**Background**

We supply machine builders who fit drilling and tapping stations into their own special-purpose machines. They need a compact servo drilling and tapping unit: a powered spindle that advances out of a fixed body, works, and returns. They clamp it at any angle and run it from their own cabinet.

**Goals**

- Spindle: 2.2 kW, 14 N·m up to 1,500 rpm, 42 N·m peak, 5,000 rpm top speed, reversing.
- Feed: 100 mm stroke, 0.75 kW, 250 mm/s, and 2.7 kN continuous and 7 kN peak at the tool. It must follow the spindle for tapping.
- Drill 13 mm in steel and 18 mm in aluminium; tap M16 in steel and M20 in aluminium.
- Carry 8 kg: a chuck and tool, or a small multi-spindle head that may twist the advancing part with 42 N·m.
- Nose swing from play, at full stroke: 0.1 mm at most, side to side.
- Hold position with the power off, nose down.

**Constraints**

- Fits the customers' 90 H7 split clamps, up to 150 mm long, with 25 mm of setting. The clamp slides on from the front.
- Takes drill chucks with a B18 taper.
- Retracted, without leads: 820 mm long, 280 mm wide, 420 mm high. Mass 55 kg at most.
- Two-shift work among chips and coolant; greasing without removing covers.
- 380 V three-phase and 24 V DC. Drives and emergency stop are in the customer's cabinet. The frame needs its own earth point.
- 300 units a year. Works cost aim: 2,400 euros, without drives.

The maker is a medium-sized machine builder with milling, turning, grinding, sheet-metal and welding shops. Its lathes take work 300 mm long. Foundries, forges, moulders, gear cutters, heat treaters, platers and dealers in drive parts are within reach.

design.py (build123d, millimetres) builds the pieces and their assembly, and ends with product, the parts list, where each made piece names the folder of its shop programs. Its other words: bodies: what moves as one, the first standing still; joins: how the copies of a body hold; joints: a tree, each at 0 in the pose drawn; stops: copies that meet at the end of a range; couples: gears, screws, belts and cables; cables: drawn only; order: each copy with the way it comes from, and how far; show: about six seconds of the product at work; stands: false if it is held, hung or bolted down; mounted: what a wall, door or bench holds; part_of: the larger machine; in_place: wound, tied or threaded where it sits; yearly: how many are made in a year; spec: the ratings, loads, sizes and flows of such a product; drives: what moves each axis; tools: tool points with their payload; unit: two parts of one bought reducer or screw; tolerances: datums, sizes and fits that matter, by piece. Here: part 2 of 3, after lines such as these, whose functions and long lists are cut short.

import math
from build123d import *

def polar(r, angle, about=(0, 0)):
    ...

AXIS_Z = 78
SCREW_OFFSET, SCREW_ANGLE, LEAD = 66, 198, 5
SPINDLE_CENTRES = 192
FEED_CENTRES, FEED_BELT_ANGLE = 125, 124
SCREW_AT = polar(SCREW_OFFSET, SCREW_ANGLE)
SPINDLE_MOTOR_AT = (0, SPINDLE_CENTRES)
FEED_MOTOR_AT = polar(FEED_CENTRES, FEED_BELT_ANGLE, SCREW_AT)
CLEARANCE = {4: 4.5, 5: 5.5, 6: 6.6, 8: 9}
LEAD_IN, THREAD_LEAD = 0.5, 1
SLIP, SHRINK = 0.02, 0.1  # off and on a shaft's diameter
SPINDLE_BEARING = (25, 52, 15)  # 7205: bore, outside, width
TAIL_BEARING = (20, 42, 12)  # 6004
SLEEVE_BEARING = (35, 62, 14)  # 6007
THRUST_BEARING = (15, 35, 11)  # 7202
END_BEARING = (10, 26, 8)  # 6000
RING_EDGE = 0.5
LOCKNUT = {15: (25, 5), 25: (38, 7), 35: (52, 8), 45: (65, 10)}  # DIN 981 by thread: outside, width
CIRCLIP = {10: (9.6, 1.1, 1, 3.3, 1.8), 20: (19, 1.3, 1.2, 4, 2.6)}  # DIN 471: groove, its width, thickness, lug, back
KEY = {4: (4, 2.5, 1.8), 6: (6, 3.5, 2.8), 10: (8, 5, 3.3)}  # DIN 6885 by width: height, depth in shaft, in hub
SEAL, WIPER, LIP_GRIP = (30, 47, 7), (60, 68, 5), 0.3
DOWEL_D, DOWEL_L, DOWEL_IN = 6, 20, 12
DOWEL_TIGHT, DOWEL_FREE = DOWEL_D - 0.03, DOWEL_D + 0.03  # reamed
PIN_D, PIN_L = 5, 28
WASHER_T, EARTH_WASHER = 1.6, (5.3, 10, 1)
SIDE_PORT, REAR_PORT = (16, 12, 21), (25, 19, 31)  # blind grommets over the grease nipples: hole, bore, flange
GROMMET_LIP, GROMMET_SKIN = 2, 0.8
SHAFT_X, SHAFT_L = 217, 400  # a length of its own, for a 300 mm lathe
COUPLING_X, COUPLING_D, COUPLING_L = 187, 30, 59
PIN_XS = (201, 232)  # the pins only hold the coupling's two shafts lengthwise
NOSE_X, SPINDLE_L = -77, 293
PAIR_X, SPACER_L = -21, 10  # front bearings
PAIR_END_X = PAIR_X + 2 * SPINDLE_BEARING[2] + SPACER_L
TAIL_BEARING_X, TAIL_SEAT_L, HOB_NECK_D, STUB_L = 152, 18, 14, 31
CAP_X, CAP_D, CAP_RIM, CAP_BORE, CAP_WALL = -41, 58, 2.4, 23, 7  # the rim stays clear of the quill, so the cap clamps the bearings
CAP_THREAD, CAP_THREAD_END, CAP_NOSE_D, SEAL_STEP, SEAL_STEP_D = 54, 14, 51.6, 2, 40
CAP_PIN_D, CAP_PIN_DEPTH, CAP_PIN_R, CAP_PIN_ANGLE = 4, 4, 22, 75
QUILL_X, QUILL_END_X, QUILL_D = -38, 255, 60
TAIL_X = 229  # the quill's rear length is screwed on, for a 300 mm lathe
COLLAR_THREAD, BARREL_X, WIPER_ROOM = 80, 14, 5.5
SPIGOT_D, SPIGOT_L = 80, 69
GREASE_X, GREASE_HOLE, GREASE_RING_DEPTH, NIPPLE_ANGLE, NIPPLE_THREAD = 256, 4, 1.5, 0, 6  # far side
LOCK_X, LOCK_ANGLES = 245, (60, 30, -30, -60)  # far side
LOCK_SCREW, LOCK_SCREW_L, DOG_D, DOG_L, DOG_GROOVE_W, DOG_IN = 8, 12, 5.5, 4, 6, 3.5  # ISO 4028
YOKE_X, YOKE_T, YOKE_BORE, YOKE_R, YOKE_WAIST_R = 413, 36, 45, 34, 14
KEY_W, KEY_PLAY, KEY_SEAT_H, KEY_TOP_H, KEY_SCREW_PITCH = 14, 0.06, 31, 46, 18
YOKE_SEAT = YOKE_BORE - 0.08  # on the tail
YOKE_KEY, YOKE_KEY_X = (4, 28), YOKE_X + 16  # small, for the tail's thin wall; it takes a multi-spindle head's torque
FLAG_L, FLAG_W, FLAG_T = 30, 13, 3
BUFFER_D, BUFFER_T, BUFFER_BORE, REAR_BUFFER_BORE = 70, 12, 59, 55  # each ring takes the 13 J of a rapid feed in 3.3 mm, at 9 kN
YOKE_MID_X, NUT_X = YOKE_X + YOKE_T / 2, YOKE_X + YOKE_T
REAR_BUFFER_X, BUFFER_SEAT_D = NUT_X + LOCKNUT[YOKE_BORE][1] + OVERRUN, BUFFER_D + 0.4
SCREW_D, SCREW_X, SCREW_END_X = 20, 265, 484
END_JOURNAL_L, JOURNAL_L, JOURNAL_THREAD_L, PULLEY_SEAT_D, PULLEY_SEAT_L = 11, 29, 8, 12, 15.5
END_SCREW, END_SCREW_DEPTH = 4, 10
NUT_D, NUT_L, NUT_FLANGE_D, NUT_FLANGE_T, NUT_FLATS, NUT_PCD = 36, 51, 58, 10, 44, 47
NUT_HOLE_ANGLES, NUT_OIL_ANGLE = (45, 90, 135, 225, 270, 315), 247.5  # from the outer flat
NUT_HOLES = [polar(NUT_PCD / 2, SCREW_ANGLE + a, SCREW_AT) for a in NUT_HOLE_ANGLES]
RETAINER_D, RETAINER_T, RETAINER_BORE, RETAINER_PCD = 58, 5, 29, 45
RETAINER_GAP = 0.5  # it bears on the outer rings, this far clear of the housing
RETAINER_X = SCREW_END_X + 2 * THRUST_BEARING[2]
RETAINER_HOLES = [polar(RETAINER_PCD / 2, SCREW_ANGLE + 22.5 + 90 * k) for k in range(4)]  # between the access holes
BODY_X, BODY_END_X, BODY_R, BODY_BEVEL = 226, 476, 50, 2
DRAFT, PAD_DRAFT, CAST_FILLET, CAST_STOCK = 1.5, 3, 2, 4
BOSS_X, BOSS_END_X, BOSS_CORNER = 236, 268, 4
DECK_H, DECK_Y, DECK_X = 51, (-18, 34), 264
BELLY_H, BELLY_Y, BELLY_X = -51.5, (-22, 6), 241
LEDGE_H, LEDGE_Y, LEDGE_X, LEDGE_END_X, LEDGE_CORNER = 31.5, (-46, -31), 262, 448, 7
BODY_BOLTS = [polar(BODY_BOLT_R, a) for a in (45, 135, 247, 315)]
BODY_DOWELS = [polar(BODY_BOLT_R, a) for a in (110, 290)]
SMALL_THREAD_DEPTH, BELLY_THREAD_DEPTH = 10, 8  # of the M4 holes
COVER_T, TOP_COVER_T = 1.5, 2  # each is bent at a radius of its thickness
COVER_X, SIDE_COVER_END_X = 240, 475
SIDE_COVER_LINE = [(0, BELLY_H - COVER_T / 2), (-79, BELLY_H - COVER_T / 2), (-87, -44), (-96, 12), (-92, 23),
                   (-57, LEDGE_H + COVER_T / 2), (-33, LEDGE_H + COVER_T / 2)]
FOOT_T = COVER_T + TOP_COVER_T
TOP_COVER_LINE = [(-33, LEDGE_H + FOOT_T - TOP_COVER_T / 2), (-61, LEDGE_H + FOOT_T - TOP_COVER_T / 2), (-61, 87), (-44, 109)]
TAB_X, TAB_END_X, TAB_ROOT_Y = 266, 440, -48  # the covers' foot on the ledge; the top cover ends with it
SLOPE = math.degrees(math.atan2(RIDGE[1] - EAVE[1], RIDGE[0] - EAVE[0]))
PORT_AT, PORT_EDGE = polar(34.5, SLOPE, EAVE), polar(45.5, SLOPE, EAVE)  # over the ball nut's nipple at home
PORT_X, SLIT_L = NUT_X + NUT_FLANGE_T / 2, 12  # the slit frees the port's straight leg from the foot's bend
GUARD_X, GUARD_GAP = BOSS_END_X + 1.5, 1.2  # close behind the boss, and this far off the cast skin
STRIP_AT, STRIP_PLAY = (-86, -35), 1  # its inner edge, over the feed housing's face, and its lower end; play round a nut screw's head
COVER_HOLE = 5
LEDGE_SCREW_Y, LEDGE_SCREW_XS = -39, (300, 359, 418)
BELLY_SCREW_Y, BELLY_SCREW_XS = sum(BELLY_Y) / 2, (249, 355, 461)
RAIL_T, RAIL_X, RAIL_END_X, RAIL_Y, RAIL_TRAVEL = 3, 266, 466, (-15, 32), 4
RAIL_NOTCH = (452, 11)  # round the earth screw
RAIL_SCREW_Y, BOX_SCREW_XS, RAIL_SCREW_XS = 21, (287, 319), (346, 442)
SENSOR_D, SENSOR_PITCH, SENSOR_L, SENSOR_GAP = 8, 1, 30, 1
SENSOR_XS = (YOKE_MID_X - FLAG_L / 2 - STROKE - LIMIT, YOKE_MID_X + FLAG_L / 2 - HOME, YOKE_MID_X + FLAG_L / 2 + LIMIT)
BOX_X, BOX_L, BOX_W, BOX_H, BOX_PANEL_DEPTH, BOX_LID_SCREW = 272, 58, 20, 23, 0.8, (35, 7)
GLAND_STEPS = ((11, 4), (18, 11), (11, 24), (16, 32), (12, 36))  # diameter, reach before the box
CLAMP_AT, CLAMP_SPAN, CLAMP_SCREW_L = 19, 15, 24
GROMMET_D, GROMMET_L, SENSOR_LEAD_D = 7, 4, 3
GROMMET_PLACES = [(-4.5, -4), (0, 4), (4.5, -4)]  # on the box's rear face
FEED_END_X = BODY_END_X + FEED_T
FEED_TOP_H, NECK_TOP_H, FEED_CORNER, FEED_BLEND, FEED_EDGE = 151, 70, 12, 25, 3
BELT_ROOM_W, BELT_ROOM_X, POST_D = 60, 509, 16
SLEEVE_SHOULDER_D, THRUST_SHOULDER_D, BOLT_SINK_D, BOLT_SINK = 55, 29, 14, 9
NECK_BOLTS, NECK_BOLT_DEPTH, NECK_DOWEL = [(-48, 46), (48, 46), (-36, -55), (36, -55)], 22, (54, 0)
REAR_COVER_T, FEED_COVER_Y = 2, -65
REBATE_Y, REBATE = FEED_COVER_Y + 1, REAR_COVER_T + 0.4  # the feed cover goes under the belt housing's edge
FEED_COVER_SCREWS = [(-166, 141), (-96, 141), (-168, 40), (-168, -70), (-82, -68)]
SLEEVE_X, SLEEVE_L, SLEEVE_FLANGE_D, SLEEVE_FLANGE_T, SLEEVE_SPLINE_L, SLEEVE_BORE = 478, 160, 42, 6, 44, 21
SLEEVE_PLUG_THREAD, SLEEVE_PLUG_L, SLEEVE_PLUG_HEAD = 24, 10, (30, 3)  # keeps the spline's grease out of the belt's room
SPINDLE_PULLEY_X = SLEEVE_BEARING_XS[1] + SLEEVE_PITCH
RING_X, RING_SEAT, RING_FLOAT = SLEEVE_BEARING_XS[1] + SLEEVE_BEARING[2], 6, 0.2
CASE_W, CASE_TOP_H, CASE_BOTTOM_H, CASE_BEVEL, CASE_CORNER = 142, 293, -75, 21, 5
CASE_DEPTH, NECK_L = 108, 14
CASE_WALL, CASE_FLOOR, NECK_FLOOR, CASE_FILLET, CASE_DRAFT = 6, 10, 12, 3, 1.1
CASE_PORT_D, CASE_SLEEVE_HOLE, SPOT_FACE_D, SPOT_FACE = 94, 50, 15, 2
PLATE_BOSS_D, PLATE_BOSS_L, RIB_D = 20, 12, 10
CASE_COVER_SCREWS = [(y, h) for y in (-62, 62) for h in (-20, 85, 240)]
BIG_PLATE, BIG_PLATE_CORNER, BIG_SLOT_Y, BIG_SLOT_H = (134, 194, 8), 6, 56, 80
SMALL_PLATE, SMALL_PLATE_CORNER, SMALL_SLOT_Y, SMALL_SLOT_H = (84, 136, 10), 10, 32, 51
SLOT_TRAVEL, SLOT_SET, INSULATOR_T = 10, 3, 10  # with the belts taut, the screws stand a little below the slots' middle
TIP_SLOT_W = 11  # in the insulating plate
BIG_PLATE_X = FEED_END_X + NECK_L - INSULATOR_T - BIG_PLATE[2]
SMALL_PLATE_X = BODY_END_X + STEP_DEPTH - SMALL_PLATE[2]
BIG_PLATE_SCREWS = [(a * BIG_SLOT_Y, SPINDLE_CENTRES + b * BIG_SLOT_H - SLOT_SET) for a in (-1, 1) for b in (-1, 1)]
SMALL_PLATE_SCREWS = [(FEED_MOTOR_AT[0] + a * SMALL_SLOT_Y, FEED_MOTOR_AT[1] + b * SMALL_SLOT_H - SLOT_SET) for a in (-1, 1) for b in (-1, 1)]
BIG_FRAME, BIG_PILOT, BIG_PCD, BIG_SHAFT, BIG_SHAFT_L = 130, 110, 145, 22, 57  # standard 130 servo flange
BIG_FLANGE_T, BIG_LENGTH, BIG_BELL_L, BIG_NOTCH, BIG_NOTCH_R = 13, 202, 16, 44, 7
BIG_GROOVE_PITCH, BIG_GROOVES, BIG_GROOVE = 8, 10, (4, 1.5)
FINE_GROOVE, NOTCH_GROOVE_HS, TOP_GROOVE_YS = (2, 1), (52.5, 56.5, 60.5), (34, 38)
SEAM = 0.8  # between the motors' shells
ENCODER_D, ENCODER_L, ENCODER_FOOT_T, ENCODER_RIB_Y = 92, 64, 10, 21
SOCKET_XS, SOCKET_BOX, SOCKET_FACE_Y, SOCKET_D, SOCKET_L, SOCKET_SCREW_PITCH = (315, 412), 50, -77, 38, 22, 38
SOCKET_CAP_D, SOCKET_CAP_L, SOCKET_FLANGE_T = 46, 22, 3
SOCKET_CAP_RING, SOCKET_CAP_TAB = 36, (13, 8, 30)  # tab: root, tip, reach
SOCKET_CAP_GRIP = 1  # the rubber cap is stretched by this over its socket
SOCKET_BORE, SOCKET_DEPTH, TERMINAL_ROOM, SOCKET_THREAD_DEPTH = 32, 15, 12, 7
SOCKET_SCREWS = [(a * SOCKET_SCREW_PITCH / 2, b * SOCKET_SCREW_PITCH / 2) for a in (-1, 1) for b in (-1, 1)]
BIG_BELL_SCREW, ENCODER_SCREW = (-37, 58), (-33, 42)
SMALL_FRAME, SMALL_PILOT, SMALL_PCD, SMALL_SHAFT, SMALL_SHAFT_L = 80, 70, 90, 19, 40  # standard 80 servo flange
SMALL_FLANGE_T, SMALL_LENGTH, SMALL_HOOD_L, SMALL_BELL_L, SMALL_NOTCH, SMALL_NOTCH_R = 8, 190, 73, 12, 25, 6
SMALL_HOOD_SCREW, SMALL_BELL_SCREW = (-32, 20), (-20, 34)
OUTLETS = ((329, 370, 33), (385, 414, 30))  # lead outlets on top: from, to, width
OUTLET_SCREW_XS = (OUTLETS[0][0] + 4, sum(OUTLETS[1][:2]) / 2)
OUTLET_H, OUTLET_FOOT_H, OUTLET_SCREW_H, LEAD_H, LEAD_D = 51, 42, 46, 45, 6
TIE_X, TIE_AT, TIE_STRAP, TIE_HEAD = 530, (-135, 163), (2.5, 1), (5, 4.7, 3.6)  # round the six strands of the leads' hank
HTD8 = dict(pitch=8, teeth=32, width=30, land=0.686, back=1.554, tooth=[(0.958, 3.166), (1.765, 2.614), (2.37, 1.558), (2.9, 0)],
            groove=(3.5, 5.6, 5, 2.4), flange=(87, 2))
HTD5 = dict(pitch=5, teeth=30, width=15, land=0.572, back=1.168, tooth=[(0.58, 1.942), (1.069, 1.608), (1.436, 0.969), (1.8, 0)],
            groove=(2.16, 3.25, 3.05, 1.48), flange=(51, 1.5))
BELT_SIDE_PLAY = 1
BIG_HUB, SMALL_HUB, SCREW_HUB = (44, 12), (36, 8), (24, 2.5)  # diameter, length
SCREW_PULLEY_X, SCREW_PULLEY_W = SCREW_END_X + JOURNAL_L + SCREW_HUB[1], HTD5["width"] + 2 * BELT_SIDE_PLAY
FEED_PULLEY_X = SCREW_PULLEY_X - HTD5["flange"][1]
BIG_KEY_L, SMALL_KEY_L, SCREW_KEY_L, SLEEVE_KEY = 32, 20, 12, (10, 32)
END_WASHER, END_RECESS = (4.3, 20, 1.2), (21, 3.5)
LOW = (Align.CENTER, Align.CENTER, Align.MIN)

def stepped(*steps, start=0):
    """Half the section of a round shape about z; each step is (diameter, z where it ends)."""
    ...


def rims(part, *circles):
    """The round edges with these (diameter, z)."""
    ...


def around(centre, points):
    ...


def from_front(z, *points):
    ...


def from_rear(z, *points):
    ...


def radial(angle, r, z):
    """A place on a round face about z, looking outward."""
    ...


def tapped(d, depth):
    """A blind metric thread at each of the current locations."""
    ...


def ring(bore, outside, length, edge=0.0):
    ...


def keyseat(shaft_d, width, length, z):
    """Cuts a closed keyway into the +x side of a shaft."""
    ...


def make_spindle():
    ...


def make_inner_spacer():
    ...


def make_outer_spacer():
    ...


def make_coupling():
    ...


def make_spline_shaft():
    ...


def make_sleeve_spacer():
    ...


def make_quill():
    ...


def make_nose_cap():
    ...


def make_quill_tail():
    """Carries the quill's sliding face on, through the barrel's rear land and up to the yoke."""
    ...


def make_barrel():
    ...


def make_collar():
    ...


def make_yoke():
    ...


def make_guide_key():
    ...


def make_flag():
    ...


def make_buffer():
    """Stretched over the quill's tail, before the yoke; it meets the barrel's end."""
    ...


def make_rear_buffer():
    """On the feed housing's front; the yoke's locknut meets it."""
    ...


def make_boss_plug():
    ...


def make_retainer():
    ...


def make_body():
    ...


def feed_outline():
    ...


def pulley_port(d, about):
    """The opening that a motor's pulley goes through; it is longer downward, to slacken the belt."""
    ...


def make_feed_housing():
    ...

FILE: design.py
def case_outline(inset=0.0, z=0.0):
    """The belt housing's bevelled outline at its rim, drawn in by inset."""
    with BuildSketch(Plane.XY.offset(z)) as outline:
        with Locations((0, (CASE_TOP_H + CASE_BOTTOM_H) / 2)):
            Rectangle(CASE_W - 2 * inset, CASE_TOP_H - CASE_BOTTOM_H - 2 * inset)
        chamfer(outline.vertices(), CASE_BEVEL - inset * (2 - math.sqrt(2)))
        fillet(outline.vertices(), CASE_CORNER)
    return outline.sketch


def case_casting(stock=0):
    """The belt housing as it is cast, with this much stock on its rim and front."""
    rim, floor = CASE_DEPTH + stock, NECK_L + CASE_FLOOR
    lean = lambda z, angle: (CASE_DEPTH - z) * math.tan(math.radians(angle))
    with BuildPart() as room:
        for z in (NECK_FLOOR, CASE_DEPTH + CAST_STOCK):
            with BuildSketch(Plane.XY.offset(z)) as section:
                add(case_outline(CASE_WALL + lean(z, DRAFT)))
                with Locations(*CASE_COVER_SCREWS):  # ribs for the cover's screws
                    Circle(RIB_D / 2 + lean(z, DRAFT), mode=Mode.SUBTRACT)
                fillet([v for v in section.vertices() if any(math.dist((v.X, v.Y), p) < RIB_D for p in CASE_COVER_SCREWS)], CASE_FILLET + 1)
        loft(ruled=True)
        with BuildSketch(Plane.YZ):  # the floor steps back over the neck
            Polygon((NECK_TOP_H - CASE_FLOOR - 2, NECK_FLOOR), (CASE_TOP_H, NECK_FLOOR), (CASE_TOP_H, floor),
                    (NECK_TOP_H - CASE_FLOOR + 2, floor), align=None)
        extrude(amount=CASE_W, both=True, mode=Mode.SUBTRACT)
        fillet([e for e in room.edges() if e.bounding_box().max.Z < floor + 0.01], CASE_FILLET)
    with BuildPart() as casting:
        loft([case_outline(lean(z, CASE_DRAFT), z) for z in (-stock, rim)], ruled=True)
        with BuildSketch(Plane.YZ):  # the motor's face lies behind the neck
            Polygon((NECK_TOP_H + stock / 2, -stock), (CASE_TOP_H, -stock), (CASE_TOP_H, NECK_L - stock),
                    (NECK_TOP_H + stock, NECK_L - stock), align=None)
        extrude(amount=CASE_W, both=True, mode=Mode.SUBTRACT)
        add(room.part, mode=Mode.SUBTRACT)
        with from_rear(floor - 1, *BIG_PLATE_SCREWS):
            Cone(PLATE_BOSS_D / 2 + 1, PLATE_BOSS_D / 2, PLATE_BOSS_L + 1, align=LOW)
    return casting.part


def make_belt_housing():
    with BuildPart() as housing:
        add(case_casting())
        extrude(pulley_port(CASE_PORT_D, SPINDLE_MOTOR_AT), amount=NECK_L + CASE_FLOOR, dir=(0, 0, 1), mode=Mode.SUBTRACT)
        with from_front(0, (0, 0)):  # seat of the pilot ring
            CounterBoreHole(CASE_SLEEVE_HOLE / 2, SLEEVE_BEARING[1] / 2, RING_SEAT, NECK_FLOOR)
        chamfer(rims(housing, (SLEEVE_BEARING[1], 0)), LEAD_IN)
        with Locations((REBATE_Y, 0, 0)):
            Box(CASE_W, CASE_TOP_H, REBATE, align=(Align.MAX, Align.CENTER, Align.MIN), mode=Mode.SUBTRACT)
        with from_rear(NECK_FLOOR, *NECK_BOLTS):
            CounterBoreHole(CLEARANCE[8] / 2, SPOT_FACE_D / 2, SPOT_FACE, NECK_FLOOR)
        with from_front(0, NECK_DOWEL):
            Hole(DOWEL_FREE / 2, NECK_FLOOR)
        with from_front(NECK_L, *BIG_PLATE_SCREWS):
            Hole(8 / 2, CASE_FLOOR + PLATE_BOSS_L)
        with from_rear(CASE_DEPTH, *CASE_COVER_SCREWS):
            tapped(4, SMALL_THREAD_DEPTH)
    return housing.part


def bolt_square(pcd):
    return [polar(pcd / 2, a) for a in (45, 135, 225, 315)]


def motor_plate(size, corner, slot_y, slot_h, slot_screw, pilot, pcd, motor_screw):
    with BuildPart() as plate:
        with BuildSketch():
            RectangleRounded(*size[:2], corner)
            with GridLocations(2 * slot_y, 2 * slot_h, 2, 2):  # slots that tension the belt
                SlotCenterToCenter(SLOT_TRAVEL, slot_screw + 1.5, rotation=90, mode=Mode.SUBTRACT)
        extrude(amount=size[2])
        with from_front(0, (0, 0)):
            CounterSinkHole(pilot / 2 + SLIP, pilot / 2 + SLIP + LEAD_IN, size[2], 90)
        with Locations(*bolt_square(pcd)):
            Hole(motor_screw / 2)
    return plate.part


def make_spindle_motor_plate():
    return motor_plate(BIG_PLATE, BIG_PLATE_CORNER, BIG_SLOT_Y, BIG_SLOT_H, 8, BIG_PILOT, BIG_PCD, 8)


def make_feed_motor_plate():
    return motor_plate(SMALL_PLATE, SMALL_PLATE_CORNER, SMALL_SLOT_Y, SMALL_SLOT_H, 6, SMALL_PILOT, SMALL_PCD, 5)


def make_insulating_plate():
    with BuildPart() as plate:
        with BuildSketch():
            RectangleRounded(BIG_PLATE[0] + 2, BIG_PLATE[1] + 4, BIG_PLATE_CORNER + 2)
            add(pulley_port(CASE_PORT_D, (0, 0)), mode=Mode.SUBTRACT)
            with Locations(*around((0, -SLOT_SET), bolt_square(BIG_PCD))):  # the tips of the motor's screws slide with the motor
                SlotCenterToCenter(SLOT_TRAVEL, TIP_SLOT_W, rotation=90, mode=Mode.SUBTRACT)
        extrude(amount=INSULATOR_T)
        with Locations(*[(y, h - SPINDLE_CENTRES) for y, h in BIG_PLATE_SCREWS]):
            Hole(CLEARANCE[8] / 2)
    return plate.part


# ================================================================ sheet metal
def folded(line, thickness):
    """The section of a cover whose middle follows this line."""
    with BuildSketch() as section:
        with BuildLine():
            FilletPolyline(*line, radius=1.5 * thickness)
        trace(line_width=thickness)
    return section.sketch


def cut_foot():
    """Trims a cover's foot to the tab that lies on the body's ledge, and gives it its holes."""
    with Locations((TAB_ROOT_Y, LEDGE_H, 0)):
        Box(BODY_R, FOOT_T, TAB_X - COVER_X, align=Align.MIN, mode=Mode.SUBTRACT)
    with Locations(*[Location((LEDGE_SCREW_Y, LEDGE_H + FOOT_T, x - COVER_X), (-90, 0, 0)) for x in LEDGE_SCREW_XS]):
        Hole(COVER_HOLE / 2, FOOT_T)


def port_place():
    """The middle of the side cover's grease port, on its outer face and looking outward."""
    return Pos(*PORT_AT) * radial(SLOPE + 90, COVER_T / 2, PORT_X - COVER_X)


def make_side_cover():
    foot_end = TAB_END_X - COVER_X
    with BuildPart() as cover:
        extrude(folded(SIDE_COVER_LINE, COVER_T), amount=foot_end, dir=(0, 0, 1))
        cut_foot()
        with BuildSketch(Plane.XY.offset(foot_end)):  # behind the foot the roof runs on straight, to carry the grease port
            add(folded([*SIDE_COVER_LINE[:5], PORT_EDGE], COVER_T))
        extrude(amount=SIDE_COVER_END_X - TAB_END_X, dir=(0, 0, 1))
        with Locations(Location((*PORT_EDGE, foot_end), (0, 0, SLOPE))):
            Box(2 * SLIT_L, 2 * COVER_T, COVER_T, align=LOW, mode=Mode.SUBTRACT)
        with Locations(port_place()):
            Hole(SIDE_PORT[0] / 2, COVER_T)
        with Locations(*[Location((BELLY_SCREW_Y, BELLY_H, x - COVER_X), (-90, 0, 0)) for x in BELLY_SCREW_XS]):
            Hole(COVER_HOLE / 2, COVER_T)
    return cover.part


def make_chip_guard():
    """Shuts the side cover's whole section against chips and fingers; the boss covers the slot that goes over the screw."""
    with BuildPart() as guard:
        with BuildSketch():
            Polygon(*SIDE_COVER_LINE[::-1], align=None)
            add(folded(SIDE_COVER_LINE, COVER_T), mode=Mode.SUBTRACT)
            Circle(BODY_R + GUARD_GAP, mode=Mode.SUBTRACT)
            with Locations((BELLY_Y[0] - 1.5 * GUARD_GAP, 0)):  # the belly's drafted rib
                Rectangle(BODY_R, -BELLY_H, align=(Align.MIN, Align.MAX), mode=Mode.SUBTRACT)
            with Locations((SCREW_AT[0] / 2, SCREW_AT[1])):
                SlotCenterToCenter(-SCREW_AT[0], SCREW_D + 2 * GUARD_GAP, mode=Mode.SUBTRACT)
        extrude(amount=COVER_T, dir=(0, 0, 1))
    return guard.part


def make_cover_strip():
    """Closes the side cover's rear edge toward the feed housing's pocket; its notch clears a nut screw, even at the slot's end."""
    with BuildPart() as strip:
        with BuildSketch():
            Polygon(*SIDE_COVER_LINE[::-1], align=None)
            add(folded(SIDE_COVER_LINE, COVER_T), mode=Mode.SUBTRACT)
            with Locations(STRIP_AT):
                Rectangle(BODY_R, 2 * BODY_R, align=(Align.MAX, Align.MIN), mode=Mode.INTERSECT)
            with Locations(*NUT_HOLES):
                Circle(CAP_HEAD[6][0] / 2 + STRIP_PLAY, mode=Mode.SUBTRACT)
        extrude(amount=COVER_T, dir=(0, 0, 1))
    return strip.part


def make_top_cover():
    with BuildPart() as cover:
        extrude(folded(TOP_COVER_LINE, TOP_COVER_T), amount=TAB_END_X - COVER_X, dir=(0, 0, 1))
        cut_foot()
    return cover.part


def make_feed_cover():
    with BuildPart() as cover:
        with BuildSketch():
            add(feed_outline())
            split(bisect_by=Plane.YZ.offset(FEED_COVER_Y), keep=Keep.BOTTOM)
        extrude(amount=REAR_COVER_T, dir=(0, 0, 1))
        with Locations(*FEED_COVER_SCREWS):
            Hole(CLEARANCE[4] / 2)
    return cover.part


def make_belt_cover():
    with BuildPart() as cover:
        extrude(case_outline(1), amount=REAR_COVER_T, dir=(0, 0, 1))
        with Locations(*CASE_COVER_SCREWS):
            Hole(CLEARANCE[4] / 2)
        Hole(REAR_PORT[0] / 2)  # over the spline's grease nipple
    return cover.part


def make_sensor_rail():
    """Lies flat, with its x along the unit; it closes the guide slot, and its slots set the switches' places."""
    with BuildPart() as rail:
        with BuildSketch():
            with Locations((0, RAIL_Y[0])):
                RectangleRounded(RAIL_END_X - RAIL_X, RAIL_Y[1] - RAIL_Y[0], 3, align=Align.MIN)
            with Locations((RAIL_NOTCH[0] - RAIL_X, RAIL_NOTCH[1])):
                RectangleRounded(BODY_R, BODY_R, 3, align=Align.MIN, mode=Mode.SUBTRACT)
            with Locations(*[(x - RAIL_X, RAIL_SCREW_Y) for x in BOX_SCREW_XS + RAIL_SCREW_XS]):
                SlotCenterToCenter(RAIL_TRAVEL, CLEARANCE[4], mode=Mode.SUBTRACT)
        extrude(amount=RAIL_T)
        with Locations(*[(x - RAIL_X, 0) for x in SENSOR_XS]):  # M8 x 1
            Hole(SENSOR_D / 2)
    return rail.part


# ================================================================ bought: servos
def notched_square(side, notch, radius, z):
    with BuildSketch(Plane.XY.offset(z)) as section:
        Rectangle(side, side)
        with GridLocations(2 * notch + side, 2 * notch + side, 2, 2):
            RectangleRounded(side, side, radius, mode=Mode.SUBTRACT)
        fillet([v for v in section.vertices() if max(abs(v.X), abs(v.Y)) > side / 2 - 0.01], 2)
    return section.sketch


def seam(side, notch, radius, z):
    """The groove between two shells of a motor's case."""
    with BuildSketch(Plane.XY.offset(z)) as groove:
        Rectangle(side + 1, side + 1)
        add(notched_square(side - 2 * SEAM, notch - SEAM, radius + SEAM, 0), mode=Mode.SUBTRACT)
    return groove.sketch


def pinwheel(y, h):
    return [(y, h), (-h, y), (-y, -h), (h, -y)]


def socket_place(x):
    """The middle of a socket's flange on the spindle motor, looking outward, with its y up."""
    return Location(Plane((SOCKET_FACE_Y, 0, x - BIG_PLATE_X), x_dir=(0, 0, 1), z_dir=(-1, 0, 0)))


def servo_flange(frame, thickness, corner, pilot, pilot_l, pcd, screw, shaft):
    with BuildPart() as flange:
        with BuildSketch():
            RectangleRounded(frame, frame, corner)
        extrude(amount=-thickness)
        Cylinder(pilot / 2, pilot_l, align=LOW)
        chamfer(rims(flange, (pilot, pilot_l)), LEAD_IN)
        with Locations(*bolt_square(pcd)):
            Hole((screw + 1) / 2)
        Hole(shaft / 2 + 0.05)
    return flange.part


def make_spindle_motor():
    back = -BIG_LENGTH
    with BuildPart() as motor:
        extrude(notched_square(BIG_FRAME - 1, BIG_NOTCH, BIG_NOTCH_R, back + BIG_BELL_L), amount=BIG_LENGTH - BIG_BELL_L - BIG_FLANGE_T)
        with BuildSketch(Plane.XY.offset(back + BIG_BELL_L)):  # cooling ribs on both sides
            with GridLocations(BIG_FRAME - 1, BIG_GROOVE_PITCH, 2, BIG_GROOVES):
                Rectangle(2 * BIG_GROOVE[1], BIG_GROOVE[0])
            for h in NOTCH_GROOVE_HS:  # finer ones in the notches, and beside the rating plate
                with GridLocations(2 * BIG_NOTCH, 2 * h, 2, 2):
                    Rectangle(2 * FINE_GROOVE[1], FINE_GROOVE[0])
            for y in TOP_GROOVE_YS:
                with GridLocations(2 * y, BIG_FRAME - 1, 2, 2):
                    Rectangle(FINE_GROOVE[0], 2 * FINE_GROOVE[1])
        extrude(amount=BIG_LENGTH - 2 * BIG_BELL_L - BIG_FLANGE_T, mode=Mode.SUBTRACT)
        extrude(seam(BIG_FRAME - 1, BIG_NOTCH, BIG_NOTCH_R, -BIG_FLANGE_T - BIG_BELL_L), amount=SEAM, mode=Mode.SUBTRACT)
        extrude(notched_square(BIG_FRAME + 1, BIG_NOTCH + 0.4, BIG_NOTCH_R, back), amount=BIG_BELL_L)
        with from_front(back, *pinwheel(*BIG_BELL_SCREW)):
            Hole(5.5, 4)
        add(servo_flange(BIG_FRAME, BIG_FLANGE_T, 10, BIG_PILOT, 5, BIG_PCD, 8, BIG_SHAFT))
        with Locations((0, 0, back - ENCODER_L)):
            Cylinder(ENCODER_D / 2, ENCODER_L, align=LOW)
        fillet(rims(motor, (ENCODER_D, back - ENCODER_L)), 3)
        with BuildSketch(Plane.XY.offset(back)):  # the encoder cap's foot, with four ears
            Circle(ENCODER_D / 2 + 3)
            with Locations(*pinwheel(*ENCODER_SCREW)):
                Circle(7)
        extrude(amount=-ENCODER_FOOT_T)
        with Locations((0, 3, back - ENCODER_L + 8)), GridLocations(2 * ENCODER_RIB_Y, 0, 2, 1):
            Box(7, ENCODER_D, ENCODER_L - 8, align=LOW)
        with Locations((0, BIG_FRAME / 2 - 0.5, back / 2)):  # rating plate
            Box(60, 1, 100)
        for x, reach in zip(SOCKET_XS, (37, 12)):
            with Locations(socket_place(x) * Pos(0, 0, -SOCKET_FLANGE_T)):  # terminal boxes
                Box(SOCKET_BOX - 2, SOCKET_BOX - 2, reach, align=(Align.CENTER, Align.CENTER, Align.MAX))
                Hole(SOCKET_BORE / 2, TERMINAL_ROOM)
                with Locations(*SOCKET_SCREWS):
                    Hole(4 / 2, SOCKET_THREAD_DEPTH)
        with Locations((0, 0, -BIG_FLANGE_T)):
            Hole(BIG_SHAFT / 2 + 0.05, 20)
    return motor.part


def motor_socket(pins, pin_d):
    """A flanged round socket, with a key that clocks its plug."""
    floor = SOCKET_L - SOCKET_DEPTH
    with BuildPart() as socket:
        with BuildSketch():
            RectangleRounded(SOCKET_BOX, SOCKET_BOX, 5)
            with Locations(*SOCKET_SCREWS):
                Circle(CLEARANCE[4] / 2, mode=Mode.SUBTRACT)
        extrude(amount=-SOCKET_FLANGE_T)
        Cylinder(SOCKET_D / 2, SOCKET_L, align=LOW)
        with from_rear(SOCKET_L, (0, 0)):
            Hole(SOCKET_BORE / 2, SOCKET_DEPTH)
        with from_rear(floor, (0, SOCKET_BORE / 2)):
            Box(3, 4, SOCKET_DEPTH - 1, align=LOW)
        with from_rear(floor, *pins):
            Cylinder(pin_d / 2, SOCKET_DEPTH - 4, align=LOW)
    return socket.part


def make_socket_cap():
    """Dust cap of a motor socket, with its finger tab and its strap."""
    top = SOCKET_L + 3
    with BuildPart() as cap:
        with Locations((0, 0, top - SOCKET_CAP_L)):
            Cylinder(SOCKET_CAP_D / 2 - 2, SOCKET_CAP_L, align=LOW)
        with BuildSketch(Plane.XY.offset(top)):
            Circle(SOCKET_CAP_D / 2)
            root, tip, reach = SOCKET_CAP_TAB
            Polygon((-tip / 2, -reach), (tip / 2, -reach), (root / 2, -SOCKET_CAP_RING / 2), (-root / 2, -SOCKET_CAP_RING / 2), align=None)
            with Locations((0, -reach)):
                Circle(tip / 2)
        extrude(amount=-2.5)
        with BuildSketch(Plane.XY.offset(top)):  # ring groove round the lid's middle
            Circle(SOCKET_CAP_RING / 2)
            Circle(SOCKET_CAP_RING / 2 - 1.5, mode=Mode.SUBTRACT)
        extrude(amount=-0.8, mode=Mode.SUBTRACT)
        with BuildSketch(Plane.YZ):  # strap
            with Locations((SOCKET_CAP_D / 2 - 3, top / 2)):
                Ellipse(13, top / 2)
                Ellipse(11, top / 2 - 2, mode=Mode.SUBTRACT)
                Rectangle(20, 2 * top, align=(Align.MAX, Align.CENTER), mode=Mode.SUBTRACT)
        extrude(amount=3, both=True)
        Cylinder((SOCKET_D - SOCKET_CAP_GRIP) / 2, SOCKET_L, align=LOW, mode=Mode.SUBTRACT)
    return cap.part


def screw_head(d, height):
    with BuildPart() as head:
        Cylinder(d / 2, height, align=LOW)
        fillet(rims(head, (d, height)), d / 6)
        with BuildSketch(Plane.XY.offset(height)):
            RegularPolygon(d / 4, 6)
        extrude(amount=-height / 2, mode=Mode.SUBTRACT)
    return head.part


def make_spindle_motor_screws():
    with BuildPart() as screws:
        with from_front(4 - BIG_LENGTH, *pinwheel(*BIG_BELL_SCREW)):
            add(screw_head(9, 5))
        with from_front(-BIG_LENGTH - ENCODER_FOOT_T, *pinwheel(*ENCODER_SCREW)):
            add(screw_head(8, 3))
    return screws.part


def outlet_screws():
    return Locations(*[Location((side * (width / 2 - 4), OUTLET_SCREW_H, x - SMALL_PLATE_X), (-90, 0, 0))
                       for (_, _, width), x in zip(OUTLETS, OUTLET_SCREW_XS) for side in (-1, 1)])


def make_feed_motor():
    back = -SMALL_LENGTH
    with BuildPart() as motor:
        extrude(notched_square(SMALL_FRAME - 2, SMALL_NOTCH, SMALL_NOTCH_R, back + SMALL_HOOD_L), amount=SMALL_LENGTH - SMALL_HOOD_L - SMALL_FLANGE_T)
        extrude(notched_square(SMALL_FRAME - 3, SMALL_NOTCH - 1, SMALL_NOTCH_R, back), amount=SMALL_HOOD_L)
        with from_front(back, *pinwheel(*SMALL_HOOD_SCREW)):
            Hole(5.5, 5)
        with from_front(back + SMALL_HOOD_L - 14, *pinwheel(*SMALL_BELL_SCREW)):
            Hole(6, 14)
        for z in (back + SMALL_HOOD_L, -SMALL_FLANGE_T - SMALL_BELL_L):
            extrude(seam(SMALL_FRAME - 2, SMALL_NOTCH, SMALL_NOTCH_R, z), amount=SEAM, mode=Mode.SUBTRACT)
        add(servo_flange(SMALL_FRAME, SMALL_FLANGE_T, 7, SMALL_PILOT, 3, SMALL_PCD, 5, SMALL_SHAFT))
        for x0, x1, width in OUTLETS:  # each a tapering cover on a straight foot
            for sections in (((SMALL_FRAME / 2 - 2, 0), (OUTLET_FOOT_H, 0)), ((OUTLET_FOOT_H, 1.5), (OUTLET_H, 4))):
                for h, less in sections:
                    with BuildSketch(Plane.XZ.offset(-h)):
                        with Locations((0, (x0 + x1) / 2 - SMALL_PLATE_X)):
                            RectangleRounded(width - less, x1 - x0 - less, 3)
                loft(ruled=True)
        with outlet_screws():  # their heads lie in scallops
            Cylinder(4, OUTLET_H, align=LOW, mode=Mode.SUBTRACT)
        with Locations((0, 0, -SMALL_FLANGE_T)):
            Hole(SMALL_SHAFT / 2 + 0.05, 20)
    return motor.part


def make_feed_motor_screws():
    with BuildPart() as screws:
        with from_front(5 - SMALL_LENGTH, *pinwheel(*SMALL_HOOD_SCREW)):
            add(screw_head(8, 4))
        with from_front(SMALL_HOOD_L - SMALL_LENGTH, *pinwheel(*SMALL_BELL_SCREW)):
            add(screw_head(7, 4))
        with outlet_screws():
            add(screw_head(6, 2))
    return screws.part


def servo_shaft(d, length, inside, key_l, key_z):
    with BuildPart() as shaft:
        revolve(stepped((d, length), start=-inside), axis=Axis.Z)
        chamfer(rims(shaft, (d, length)), THREAD_LEAD)
        keyseat(d, 6, key_l, key_z)
    return shaft.part


def lead_plug(size, rows=2):
    """A latching plug: cable clamp, shell and plain nose."""
    w, h, length = size
    with BuildPart() as plug:
        Box(w, h, 0.25 * length, align=LOW)
        Box(w - 5, h - 5, 0.4 * length, align=LOW)
        with Locations((0, 0, 0.32 * length)):
            Box(w, h, 0.36 * length, align=LOW)
        chamfer(plug.edges().filter_by(Axis.Z), 1)
        Box(w - 4, h - 4, length, align=LOW)
        with Locations((0, 0, 0.55 * length)):  # latches
            Box(w + 3, 4, 0.35 * length, align=LOW)
        with Locations((0, 0, length)), GridLocations(w / 4, h / (rows + 1), 3, rows):
            Hole(1.3, 6)
    return plug.part


def make_cable_tie():
    """Drawn tight round a ring of six leads; its tail is cut off."""
    r = 1.5 * LEAD_D
    with BuildPart() as tie:
        add(ring(2 * r, 2 * (r + TIE_STRAP[1]), TIE_STRAP[0]))
        with Locations(radial(0, r, TIE_STRAP[0] / 2)):
            Box(TIE_HEAD[1], TIE_HEAD[0], TIE_HEAD[2], align=LOW)
    return tie.part


# ================================================================ bought: drive parts
def pulley_width(belt):
    return belt["width"] + 2 * BELT_SIDE_PLAY + 2 * belt["flange"][1]


SLEEVE_KEY_X = SPINDLE_PULLEY_X + pulley_width(HTD8) / 2 - 1
BIG_KEY_Z = BIG_SHAFT_L - 3 - BIG_KEY_L / 2
SMALL_KEY_Z = SMALL_SHAFT_L - 3 - SMALL_KEY_L / 2
SCREW_KEY_X = SCREW_END_X + JOURNAL_L + PULLEY_SEAT_L / 2


def pulley(belt, bore, key, hub=None, set_screw=0, plain=0, recess=None):
    """An HTD pulley from z = 0, with its hub before it and its keyway toward +x; plain is the width of one without flanges."""
    teeth, (flange_d, flange_t), (depth, mouth, floor, corner) = belt["teeth"], belt["flange"], belt["groove"]
    tip_r, width = teeth * belt["pitch"] / (2 * math.pi) - belt["land"], plain or pulley_width(belt)
    with BuildSketch() as groove:
        Polygon((-depth, -floor / 2), (0.3, -mouth / 2), (0.3, mouth / 2), (-depth, floor / 2), align=None)
        fillet(groove.vertices().sort_by(Axis.X)[:2], corner)
    with BuildPart() as wheel:
        with BuildSketch():
            Circle(tip_r)
            with PolarLocations(tip_r, teeth, start_angle=90 + 180 / teeth):
                add(groove.sketch, mode=Mode.SUBTRACT)
        extrude(amount=width)
        if not plain:
            with Locations((0, 0, 0), (0, 0, width - flange_t)):
                Cylinder(flange_d / 2, flange_t, align=LOW)
        if recess:
            with from_rear(width, (0, 0)):
                Hole(recess[0] / 2, recess[1])
        if hub:
            revolve(stepped((hub[0], 0), start=-hub[1]), axis=Axis.Z)
        Hole(bore / 2)
        Box(bore / 2 + KEY[key][2], key, 4 * width, align=(Align.MIN, Align.CENTER, Align.CENTER), mode=Mode.SUBTRACT)
        if set_screw:
            with Locations(radial(90, hub[0] / 2, -hub[1] / 2)):
                Hole(set_screw / 2, hub[0] / 2)
    return wheel.part


def toothed_belt(belt, centres):
    """An endless belt round two equal pulleys, at the origin and at x = centres."""
    r = belt["teeth"] * belt["pitch"] / (2 * math.pi)
    half_loop = centres + math.pi * r

    def point(s, out):
        way = 1 if s < half_loop else -1
        s %= half_loop
        x, y = (s - centres / 2, r + out) if s < centres else polar(r + out, 90 - math.degrees((s - centres) / r), (centres / 2, 0))
        return centres / 2 + way * x, way * y

    tooth = [(-u, depth) for u, depth in belt["tooth"][::-1]] + belt["tooth"]
    count = round(2 * half_loop / belt["pitch"])
    with BuildPart() as loop:
        with BuildSketch(Plane.XY.offset(belt["flange"][1] + BELT_SIDE_PLAY)):
            with Locations((centres / 2, 0)):
                SlotCenterToCenter(centres, 2 * (r + belt["back"]))
            Polygon(*[point((k + 0.5) * belt["pitch"] + u, -belt["land"] - depth) for k in range(count) for u, depth in tooth][::-1],
                    align=None, mode=Mode.SUBTRACT)
        extrude(amount=belt["width"])
    return loop.part


def make_ball_screw():
    length, journal, small = SCREW_END_X - SCREW_X, THRUST_BEARING[0], END_BEARING[0]
    groove_d, groove_w = CIRCLIP[small][:2]
    thread, end = length + JOURNAL_L - JOURNAL_THREAD_L, length + JOURNAL_L + PULLEY_SEAT_L
    with BuildPart() as screw:
        revolve(stepped((small, -END_BEARING[2] - groove_w), (groove_d, -END_BEARING[2]), (small, 0), (14.5, 2), (SCREW_D, length),
                        (journal, thread - 1.5), (journal - 1.4, thread), (journal, length + JOURNAL_L), (PULLEY_SEAT_D, end),
                        start=-END_JOURNAL_L), axis=Axis.Z)
        chamfer(rims(screw, (small, -END_JOURNAL_L), (PULLEY_SEAT_D, end), (SCREW_D, 2)), LEAD_IN)
        keyseat(PULLEY_SEAT_D, 4, SCREW_KEY_L, SCREW_KEY_X - SCREW_X)
        with from_rear(end, (0, 0)):
            Hole(END_SCREW / 2, END_SCREW_DEPTH)
    return screw.part


def make_ball_nut():
    """Its flange seats on z = 0; a flat looks along +x."""
    with BuildPart() as nut:
        with BuildSketch():
            Circle(NUT_FLANGE_D / 2)
            Rectangle(NUT_FLATS, NUT_FLANGE_D + 1, mode=Mode.INTERSECT)
        extrude(amount=NUT_FLANGE_T)
        with Locations(*[polar(NUT_PCD / 2, a) for a in NUT_HOLE_ANGLES]):
            Hole(CLEARANCE[6] / 2)
        revolve(stepped((NUT_D, 0), start=NUT_FLANGE_T - NUT_L), axis=Axis.Z)
        chamfer(rims(nut, (NUT_D, NUT_FLANGE_T - NUT_L)), 0.8)
        Hole(SCREW_D / 2 + 0.2)
        with Locations((0, 0, NUT_FLANGE_T), (0, 0, NUT_FLANGE_T - NUT_L)):  # seats of the wipers
            Cylinder(14, 2, mode=Mode.SUBTRACT)
        with Locations(radial(NUT_OIL_ANGLE, NUT_FLANGE_D / 2, NUT_FLANGE_T / 2)):
            Hole(NIPPLE_THREAD / 2, 7.5)
            Hole(1.5, NUT_FLANGE_D / 2)
    return nut.part


def race_d(size):
    return size[0] + 0.32 * (size[1] - size[0])


def inner_ring(size):
    with BuildPart() as inner:
        add(ring(size[0], race_d(size), size[2]))
        chamfer(rims(inner, (size[0], 0), (size[0], size[2])), RING_EDGE)
    return inner.part


def outer_ring(size):
    """With its balls and shields, which stand back from the faces."""
    with BuildPart() as outer:
        add(ring(race_d(size), size[1], size[2]))
        chamfer(rims(outer, (size[1], 0), (size[1], size[2])), RING_EDGE)
        with Locations((0, 0, 0), (0, 0, size[2])):
            Cylinder((size[1] - 0.23 * (size[1] - size[0])) / 2, 0.6, mode=Mode.SUBTRACT)
    return outer.part


def locknut(thread):
    """Slotted locknut, DIN 981; its bevelled face, at z = 0, bears on the ring."""
    outside, width = LOCKNUT[thread]
    with BuildPart() as nut:
        add(ring(thread, outside, width))
        chamfer(rims(nut, (outside, 0)), width / 3)
        with PolarLocations(outside / 2, 4):
            Box(4, 0.6 * width + 1, 3 * width, mode=Mode.SUBTRACT)
    return nut.part


def circlip(shaft):
    groove, _, thickness, lug, back = CIRCLIP[shaft]
    with BuildPart() as clip:
        with BuildSketch():
            with Locations((0, 0.2 * back)):
                Circle(groove / 2 + 0.8 * back)
            Rectangle(3 * lug, shaft + lug, align=(Align.CENTER, Align.MAX))
            Circle(groove / 2 + lug, mode=Mode.INTERSECT)
            Circle(groove / 2, mode=Mode.SUBTRACT)
            Rectangle(0.8 * lug, shaft + lug, align=(Align.CENTER, Align.MAX), mode=Mode.SUBTRACT)
            with Locations((0, -(groove + lug) / 2 + 0.7)), GridLocations(1.9 * lug, 0, 2, 1):
                Circle(lug / 4.5, mode=Mode.SUBTRACT)
        extrude(amount=thickness)
    return clip.part

def parallel_key(width, length):
    with BuildPart() as key:
        with BuildSketch():
            SlotOverall(length, width)
        extrude(amount=KEY[width][0])
    return key.part


def lip_seal(size):
    """A ring with a lip that is drawn free, a little into its shaft."""
    r, room, w = size[0] / 2, (size[1] - size[0]) / 2, size[2]
    section = [(0.25, 0), (1, 0), (1, 1), (0.75, 1), (0.75, 0.3), (0.4, 0.3), (0.4, 0.9), (0.2, 0.95), (0, 0.75), (0, 0.65), (0.25, 0.3)]
    with BuildPart() as seal:
        with BuildSketch(Plane.XZ):
            Polygon(*[(r + (a * room or -LIP_GRIP), b * w) for a, b in section], align=None)
        revolve(axis=Axis.Z)
    return seal.part


def make_grease_nipple():
    with BuildPart() as nipple:
        with BuildSketch(Plane.XZ):
            Polygon((0, -5.5), (2.4, -5.5), (3, -4.9), (3, 3), (2.45, 4.4), (2.45, 5.8), (3.25, 6.8), (3.25, 7.9), (1.6, 10.5), (0, 10.5), align=None)
        revolve(axis=Axis.Z)
        with BuildSketch():
            RegularPolygon(3.5, 6, major_radius=False, rotation=30)
        extrude(amount=3)
        with Locations((0, 0, 3)):
            Hole(1.25, 9)
    return nipple.part


def blind_grommet(size, panel):
    """Its panel's outer face is z = 0; a skin shuts its bore."""
    hole, bore, flange_d = size
    with BuildPart() as grommet:
        revolve(stepped((flange_d, -panel), (hole, 0), (flange_d, GROMMET_LIP), start=-panel - GROMMET_LIP), axis=Axis.Z)
        fillet(rims(grommet, *[(flange_d, z) for z in (-panel - GROMMET_LIP, -panel, 0, GROMMET_LIP)]), 0.4 * GROMMET_LIP)
        revolve(stepped((bore, GROMMET_LIP - GROMMET_SKIN), start=-panel - GROMMET_LIP), axis=Axis.Z, mode=Mode.SUBTRACT)
    return grommet.part


# ================================================================ bought: switches
def make_sensor():
    with BuildPart() as sensor:
        revolve(stepped((SENSOR_D, SENSOR_L - 4), (6.5, SENSOR_L)), axis=Axis.Z)
    return sensor.part


def make_junction_box():
    """Lies with its x along the unit; the clamped gland points forward."""
    with BuildPart() as box:
        Box(BOX_L, BOX_W, BOX_H, align=(Align.MIN, Align.CENTER, Align.MIN))
        fillet(box.edges().filter_by(Axis.Y, reverse=True), 2)
        with Locations((8, -BOX_W / 2, 3)):  # sunk panel in its side
            Box(BOX_L - 14, 2 * BOX_PANEL_DEPTH, BOX_H - 6, align=(Align.MIN, Align.CENTER, Align.MIN), mode=Mode.SUBTRACT)
        with Locations(*[(x - BOX_X, 0) for x in BOX_SCREW_XS]):
            Hole(CLEARANCE[4] / 2)
        with Locations(Location((0, 0, BOX_H / 2), (0, -90, 0))):
            for (d, end), start in zip(GLAND_STEPS, [0] + [end for _, end in GLAND_STEPS]):
                with Locations((0, 0, start)):
                    Cylinder(d / 2, end - start, align=LOW)
            with Locations((0, 0, CLAMP_AT)):
                Box(12, CLAMP_SPAN + 6, 7)
            with Locations((0, 0, GLAND_STEPS[-1][1])):
                Hole(3.5, 12)
        with Locations((-CLAMP_AT, 0)), GridLocations(0, CLAMP_SPAN, 1, 2):
            Hole(1.5)
        with Locations(*[Location((BOX_L, y, BOX_H / 2 + h), (0, 90, 0)) for y, h in GROMMET_PLACES]):  # grips for the switches' leads
            Cylinder(GROMMET_D / 2, GROMMET_L, align=LOW)
            Cylinder(SENSOR_LEAD_D / 2, GROMMET_L, align=LOW, mode=Mode.SUBTRACT)
    return box.part


def make_clamp_screws():
    with BuildPart() as screws:
        with Locations((-CLAMP_AT, 0, BOX_H / 2)), GridLocations(0, CLAMP_SPAN, 1, 2):
            Cylinder(1.5, CLAMP_SCREW_L - 4)
            with Locations((0, 0, CLAMP_SCREW_L / 2 - 3), (0, 0, 3 - CLAMP_SCREW_L / 2)):
                Cylinder(2.7, 3)
    return screws.part


def make_box_lid_screw():
    with BuildPart() as screw:
        with Locations(Location((BOX_LID_SCREW[0], BOX_PANEL_DEPTH - BOX_W / 2, BOX_LID_SCREW[1]), (90, 0, 0))):
            add(screw_head(7, 3))
    return screw.part


# ================================================================ bought: fasteners
CAP_HEAD = {4: (7, 3), 5: (8.5, 4), 6: (10, 5), 8: (13, 6)}  # ISO 4762: head, key
BUTTON_HEAD = {4: (7.6, 2.2, 2.5), 5: (9.5, 2.75, 3)}  # ISO 7380: head, height, key
SUNK_HEAD = {4: 9, 5: 11.2}  # ISO 10642


def screw_from(head, d, length, key, top, depth):
    """A screw with this half section of a head; its shank points to -z."""
    with BuildPart() as screw:
        with BuildSketch(Plane.XZ):
            Polygon((0, -length), (0.4 * d, -length), (d / 2, 0.1 * d - length), *head, (0, top), align=None)
        revolve(axis=Axis.Z)
        with BuildSketch(Plane.XY.offset(top)):
            RegularPolygon(key / 2, 6, major_radius=False)
        extrude(amount=-depth, mode=Mode.SUBTRACT)
    return screw.part


def cap_screw(d, length):
    r, key = CAP_HEAD[d][0] / 2, CAP_HEAD[d][1]
    return screw_from([(d / 2, 0), (r, 0), (r, 0.9 * d), (r - 0.1 * d, d)], d, length, key, d, 0.55 * d)


def button_screw(d, length):
    head, height, key = BUTTON_HEAD[d]
    return screw_from([(d / 2, 0), (head / 2, 0), (head / 2, 0.15 * height), (0.45 * head, 0.4 * height), (0.22 * head, height)],
                      d, length, key, height, 0.6 * height)


def sunk_screw(d, length):
    r = SUNK_HEAD[d] / 2
    return screw_from([(d / 2, d / 2 - r), (r, 0)], d, length, BUTTON_HEAD[d][2], 0, 0.45 * d)


def set_screw(d, length):
    return screw_from([(d / 2, 0)], d, length, d / 2, 0, min(0.6 * d, length / 2))


def make_lock_screw():
    """A set screw with a dog point."""
    with BuildPart() as screw:
        add(set_screw(LOCK_SCREW, LOCK_SCREW_L - DOG_L))
        with Locations((0, 0, -LOCK_SCREW_L)):
            Cylinder(DOG_D / 2, DOG_L, align=LOW)
    return screw.part


def make_sensor_nut():
    with BuildPart() as nut:
        with BuildSketch():
            RegularPolygon(13 / 2, 6, major_radius=False)
            Circle(SENSOR_D / 2, mode=Mode.SUBTRACT)
        extrude(amount=4)
    return nut.part


def make_dowel():
    with BuildPart() as dowel:
        Cylinder(DOWEL_D / 2, DOWEL_L, align=LOW)
        chamfer(dowel.edges().filter_by(GeomType.CIRCLE), LEAD_IN)
    return dowel.part


def make_spring_pin():
    with BuildPart() as pin:
        add(ring(PIN_D - 2, PIN_D, PIN_L))
        chamfer(rims(pin, (PIN_D, 0), (PIN_D, PIN_L)), LEAD_IN)
        Box(0.6, PIN_D, PIN_L, align=(Align.CENTER, Align.MAX, Align.MIN), mode=Mode.SUBTRACT)
    return pin.part


# ================================================================ assembly
def spot(x, place=(0, 0)):
    return [x, place[0], AXIS_Z + place[1]]


def at(x, place=(0, 0), turn=0):
    """A piece at station x, its z to the rear."""
    return Location(Plane(spot(x, place), x_dir=(0, 1, 0), z_dir=(1, 0, 0))) * Rot(0, 0, turn)


def ahead(x, place=(0, 0)):
    """The same with its z to the nose: a screw whose head is in front."""
    return at(x, place) * Rot(180, 0, 0)


def on_top(x, y, h):
    return Pos(*spot(x, (y, h)))


def seated(shaft_d, width, z):
    return radial(0, shaft_d / 2 - KEY[width][1], z)


TURN = 90  # the spindle's keys point along its belt
SLEEVE_NUT_X = SPINDLE_PULLEY_X + pulley_width(HTD8)
SCREW_WASHER_X = SCREW_PULLEY_X + SCREW_PULLEY_W - END_RECESS[1]
LOCK_TOP_R = (SPIGOT_D + SHRINK) / 2 - DOG_IN + LOCK_SCREW_L
SLEEVE_PLUG_X = SLEEVE_X + SLEEVE_L - SLEEVE_PLUG_L
RAIL_TOP_H = DECK_H + RAIL_T
SENSOR_H = KEY_TOP_H + FLAG_T + SENSOR_GAP
BIG_SET_SCREW, SMALL_SET_SCREW = (6, 10), (5, 8)
PLUG_PLACES = {"encoder": (629, (-120, 173)), "power": (609, (-147, 158)), "brake": (688, (-146, 167))}

if __name__ == "__main__":
    spindle_inner, spindle_outer = inner_ring(SPINDLE_BEARING), outer_ring(SPINDLE_BEARING)
    sleeve_inner, sleeve_outer = inner_ring(SLEEVE_BEARING), outer_ring(SLEEVE_BEARING)
    thrust_inner, thrust_outer = inner_ring(THRUST_BEARING), outer_ring(THRUST_BEARING)
    pair_xs = (PAIR_X, PAIR_END_X - SPINDLE_BEARING[2])
    thrust_xs = (SCREW_END_X, SCREW_END_X + THRUST_BEARING[2])
    sleeve_spacer, socket_cap, dowel, belly_screw = make_sleeve_spacer(), make_socket_cap(), make_dowel(), cap_screw(4, 8)
    spring_pin, nipple, sensor, sensor_nut = make_spring_pin(), make_grease_nipple(), make_sensor(), make_sensor_nut()
    m4x8, m4x10, m4x25, m4x35 = button_screw(4, 8), button_screw(4, 10), sunk_screw(4, 25), cap_screw(4, 35)
    m5x16, m5x16_sunk, m6x20, m6x25 = cap_screw(5, 16), sunk_screw(5, 16), cap_screw(6, 20), cap_screw(6, 25)
    m8x25, m8x30, m8x35, m8x80 = (cap_screw(8, length) for length in (25, 30, 35, 80))
    lock_screw, washer6, washer8 = make_lock_screw(), ring(6.4, 12, WASHER_T), ring(8.4, 16, WASHER_T)
    big_motor, small_motor = at(BIG_PLATE_X, SPINDLE_MOTOR_AT), at(SMALL_PLATE_X, FEED_MOTOR_AT)
    big_shaft, small_shaft = big_motor * Rot(0, 0, TURN), small_motor * Rot(0, 0, FEED_BELT_ANGLE)
    big_wheel, small_wheel = at(SPINDLE_PULLEY_X, SPINDLE_MOTOR_AT, TURN), at(FEED_PULLEY_X, FEED_MOTOR_AT, FEED_BELT_ANGLE)
    screw_pulley = pulley(HTD5, PULLEY_SEAT_D, 4, SCREW_HUB, plain=SCREW_PULLEY_W, recess=END_RECESS)
    big_set_screw = radial(90, BIG_SHAFT / 2 + BIG_SET_SCREW[1], -BIG_HUB[1] / 2) * set_screw(*BIG_SET_SCREW)
    small_set_screw = radial(90, SMALL_SHAFT / 2 + SMALL_SET_SCREW[1], -SMALL_HUB[1] / 2) * set_screw(*SMALL_SET_SCREW)
    box = on_top(BOX_X, RAIL_SCREW_Y, RAIL_TOP_H)
    assembly = Compound(children=[
        at(BODY_X) * make_body(),  # Body-1
        at(BARREL_X, turn=90) * make_barrel(),  # Barrel-1
        at(0) * make_collar(),  # Collar-1
        ahead(BARREL_X - WIPER_ROOM + WIPER[2]) * lip_seal(WIPER),  # Wiper-1
        *[at(0) * radial(a, LOCK_TOP_R, LOCK_X) * lock_screw for a in LOCK_ANGLES],  # Barrel set screw, thread lock
        at(0) * radial(NIPPLE_ANGLE, BODY_R, GREASE_X) * nipple,  # Grease nipple-1
        at(BOSS_X, SCREW_AT, 15) * make_boss_plug(),  # Boss plug-1

        at(QUILL_X) * make_quill(),  # Quill-1
        at(CAP_X, turn=CAP_PIN_ANGLE) * make_nose_cap(),  # Nose cap-1
        at(CAP_X + CAP_WALL + SEAL_STEP) * lip_seal(SEAL),  # Nose seal-1
        at(TAIL_X) * make_quill_tail(),  # Quill tail-1
        *[at(x) * spindle_outer for x in pair_xs],  # Spindle bearing outer ring
        at(PAIR_X + SPINDLE_BEARING[2]) * make_outer_spacer(),  # Outer spacer-1
        at(TAIL_BEARING_X) * outer_ring(TAIL_BEARING),  # Tail bearing outer ring-1
        at(0) * seated(YOKE_SEAT, YOKE_KEY[0], YOKE_KEY_X) * parallel_key(*YOKE_KEY),  # Yoke key-1
        at(YOKE_X - BUFFER_T) * make_buffer(),  # Buffer-1
        at(YOKE_X) * make_yoke(),  # Yoke-1
        at(NUT_X) * locknut(YOKE_BORE),  # Yoke locknut-1
        on_top(YOKE_MID_X, 0, KEY_SEAT_H) * make_guide_key(),  # Guide key-1
        on_top(YOKE_MID_X, 0, KEY_TOP_H) * make_flag(),  # Sensor flag-1
        *[on_top(YOKE_MID_X + side * KEY_SCREW_PITCH / 2, 0, KEY_TOP_H + FLAG_T) * m4x25 for side in (-1, 1)],  # Key screw, thread lock
        at(NUT_X, SCREW_AT, SCREW_ANGLE) * make_ball_nut(),  # Ball nut-1
        *[at(NUT_X + NUT_FLANGE_T, p) * m6x20 for p in NUT_HOLES],  # Nut screw, thread lock
        at(NUT_X, SCREW_AT, SCREW_ANGLE) * radial(NUT_OIL_ANGLE, NUT_FLANGE_D / 2, NUT_FLANGE_T / 2) * nipple,  # Grease nipple-2

        at(NOSE_X, turn=TURN) * make_spindle(),  # Spindle-1
        *[at(x) * spindle_inner for x in pair_xs],  # Spindle bearing inner ring
        at(PAIR_X + SPINDLE_BEARING[2]) * make_inner_spacer(),  # Inner spacer-1
        at(PAIR_END_X) * locknut(SPINDLE_BEARING[0]),  # Spindle locknut-1
        at(TAIL_BEARING_X) * inner_ring(TAIL_BEARING),  # Tail bearing inner ring-1
        at(TAIL_BEARING_X + TAIL_BEARING[2]) * circlip(TAIL_BEARING[0]),  # Spindle circlip-1
        at(COUPLING_X, turn=TURN) * make_coupling(),  # Spline coupling-1
        at(SHAFT_X, turn=TURN) * make_spline_shaft(),  # Spline shaft-1
        *[at(0) * radial(TURN, -PIN_L / 2, x) * spring_pin for x in PIN_XS],  # Spring pin

        at(SCREW_X, SCREW_AT, FEED_BELT_ANGLE) * make_ball_screw(),  # Ball screw-1
        at(SCREW_X - END_BEARING[2], SCREW_AT) * inner_ring(END_BEARING),  # End bearing inner ring-1
        at(SCREW_X - END_BEARING[2], SCREW_AT) * outer_ring(END_BEARING),  # End bearing outer ring-1
        ahead(SCREW_X - END_BEARING[2], SCREW_AT) * circlip(END_BEARING[0]),  # Screw circlip-1
        *[at(x, SCREW_AT) * thrust_inner for x in thrust_xs],  # Thrust bearing inner ring
        *[at(x, SCREW_AT) * thrust_outer for x in thrust_xs],  # Thrust bearing outer ring
        at(RETAINER_X, SCREW_AT) * locknut(THRUST_BEARING[0]),  # Screw locknut-1
        at(RETAINER_X, SCREW_AT) * make_retainer(),  # Bearing retainer-1
        *[at(BELT_ROOM_X + RETAINER_GAP + RETAINER_T, p) * m5x16_sunk for p in around(SCREW_AT, RETAINER_HOLES)],  # Retainer screw, thread lock
        at(0, SCREW_AT, FEED_BELT_ANGLE) * seated(PULLEY_SEAT_D, 4, SCREW_KEY_X) * parallel_key(4, SCREW_KEY_L),  # Screw key-1
        at(SCREW_PULLEY_X, SCREW_AT, FEED_BELT_ANGLE) * screw_pulley,  # Screw pulley-1
        at(SCREW_WASHER_X, SCREW_AT) * ring(*END_WASHER),  # Pulley washer-1
        at(SCREW_WASHER_X + END_WASHER[2], SCREW_AT) * m4x10,  # Pulley screw, thread lock-1
        at(FEED_PULLEY_X, SCREW_AT, FEED_BELT_ANGLE) * toothed_belt(HTD5, FEED_CENTRES),  # Feed belt-1

        at(BODY_END_X) * make_feed_housing(),  # Feed housing-1
        at(REAR_BUFFER_X) * make_rear_buffer(),  # Rear buffer-1
        *[at(BODY_END_X - DOWEL_IN, p) * dowel for p in BODY_DOWELS],  # Dowel
        at(FEED_END_X - DOWEL_IN, NECK_DOWEL) * dowel,  # Dowel-3
        *[at(FEED_END_X - BOLT_SINK, p) * m8x80 for p in BODY_BOLTS],  # Body bolt
        at(SMALL_PLATE_X, FEED_MOTOR_AT) * make_feed_motor_plate(),  # Feed motor plate-1
        *[ahead(SMALL_PLATE_X, p) * washer6 for p in SMALL_PLATE_SCREWS],  # Feed plate washer
        *[ahead(SMALL_PLATE_X - WASHER_T, p) * m6x25 for p in SMALL_PLATE_SCREWS],  # Feed plate screw
        small_motor * make_feed_motor(),  # Feed motor-1
        small_motor * make_feed_motor_screws(),  # Feed motor case screws-1
        small_shaft * servo_shaft(SMALL_SHAFT, SMALL_SHAFT_L, SMALL_FLANGE_T + 20, SMALL_KEY_L, SMALL_KEY_Z),  # Feed motor shaft-1
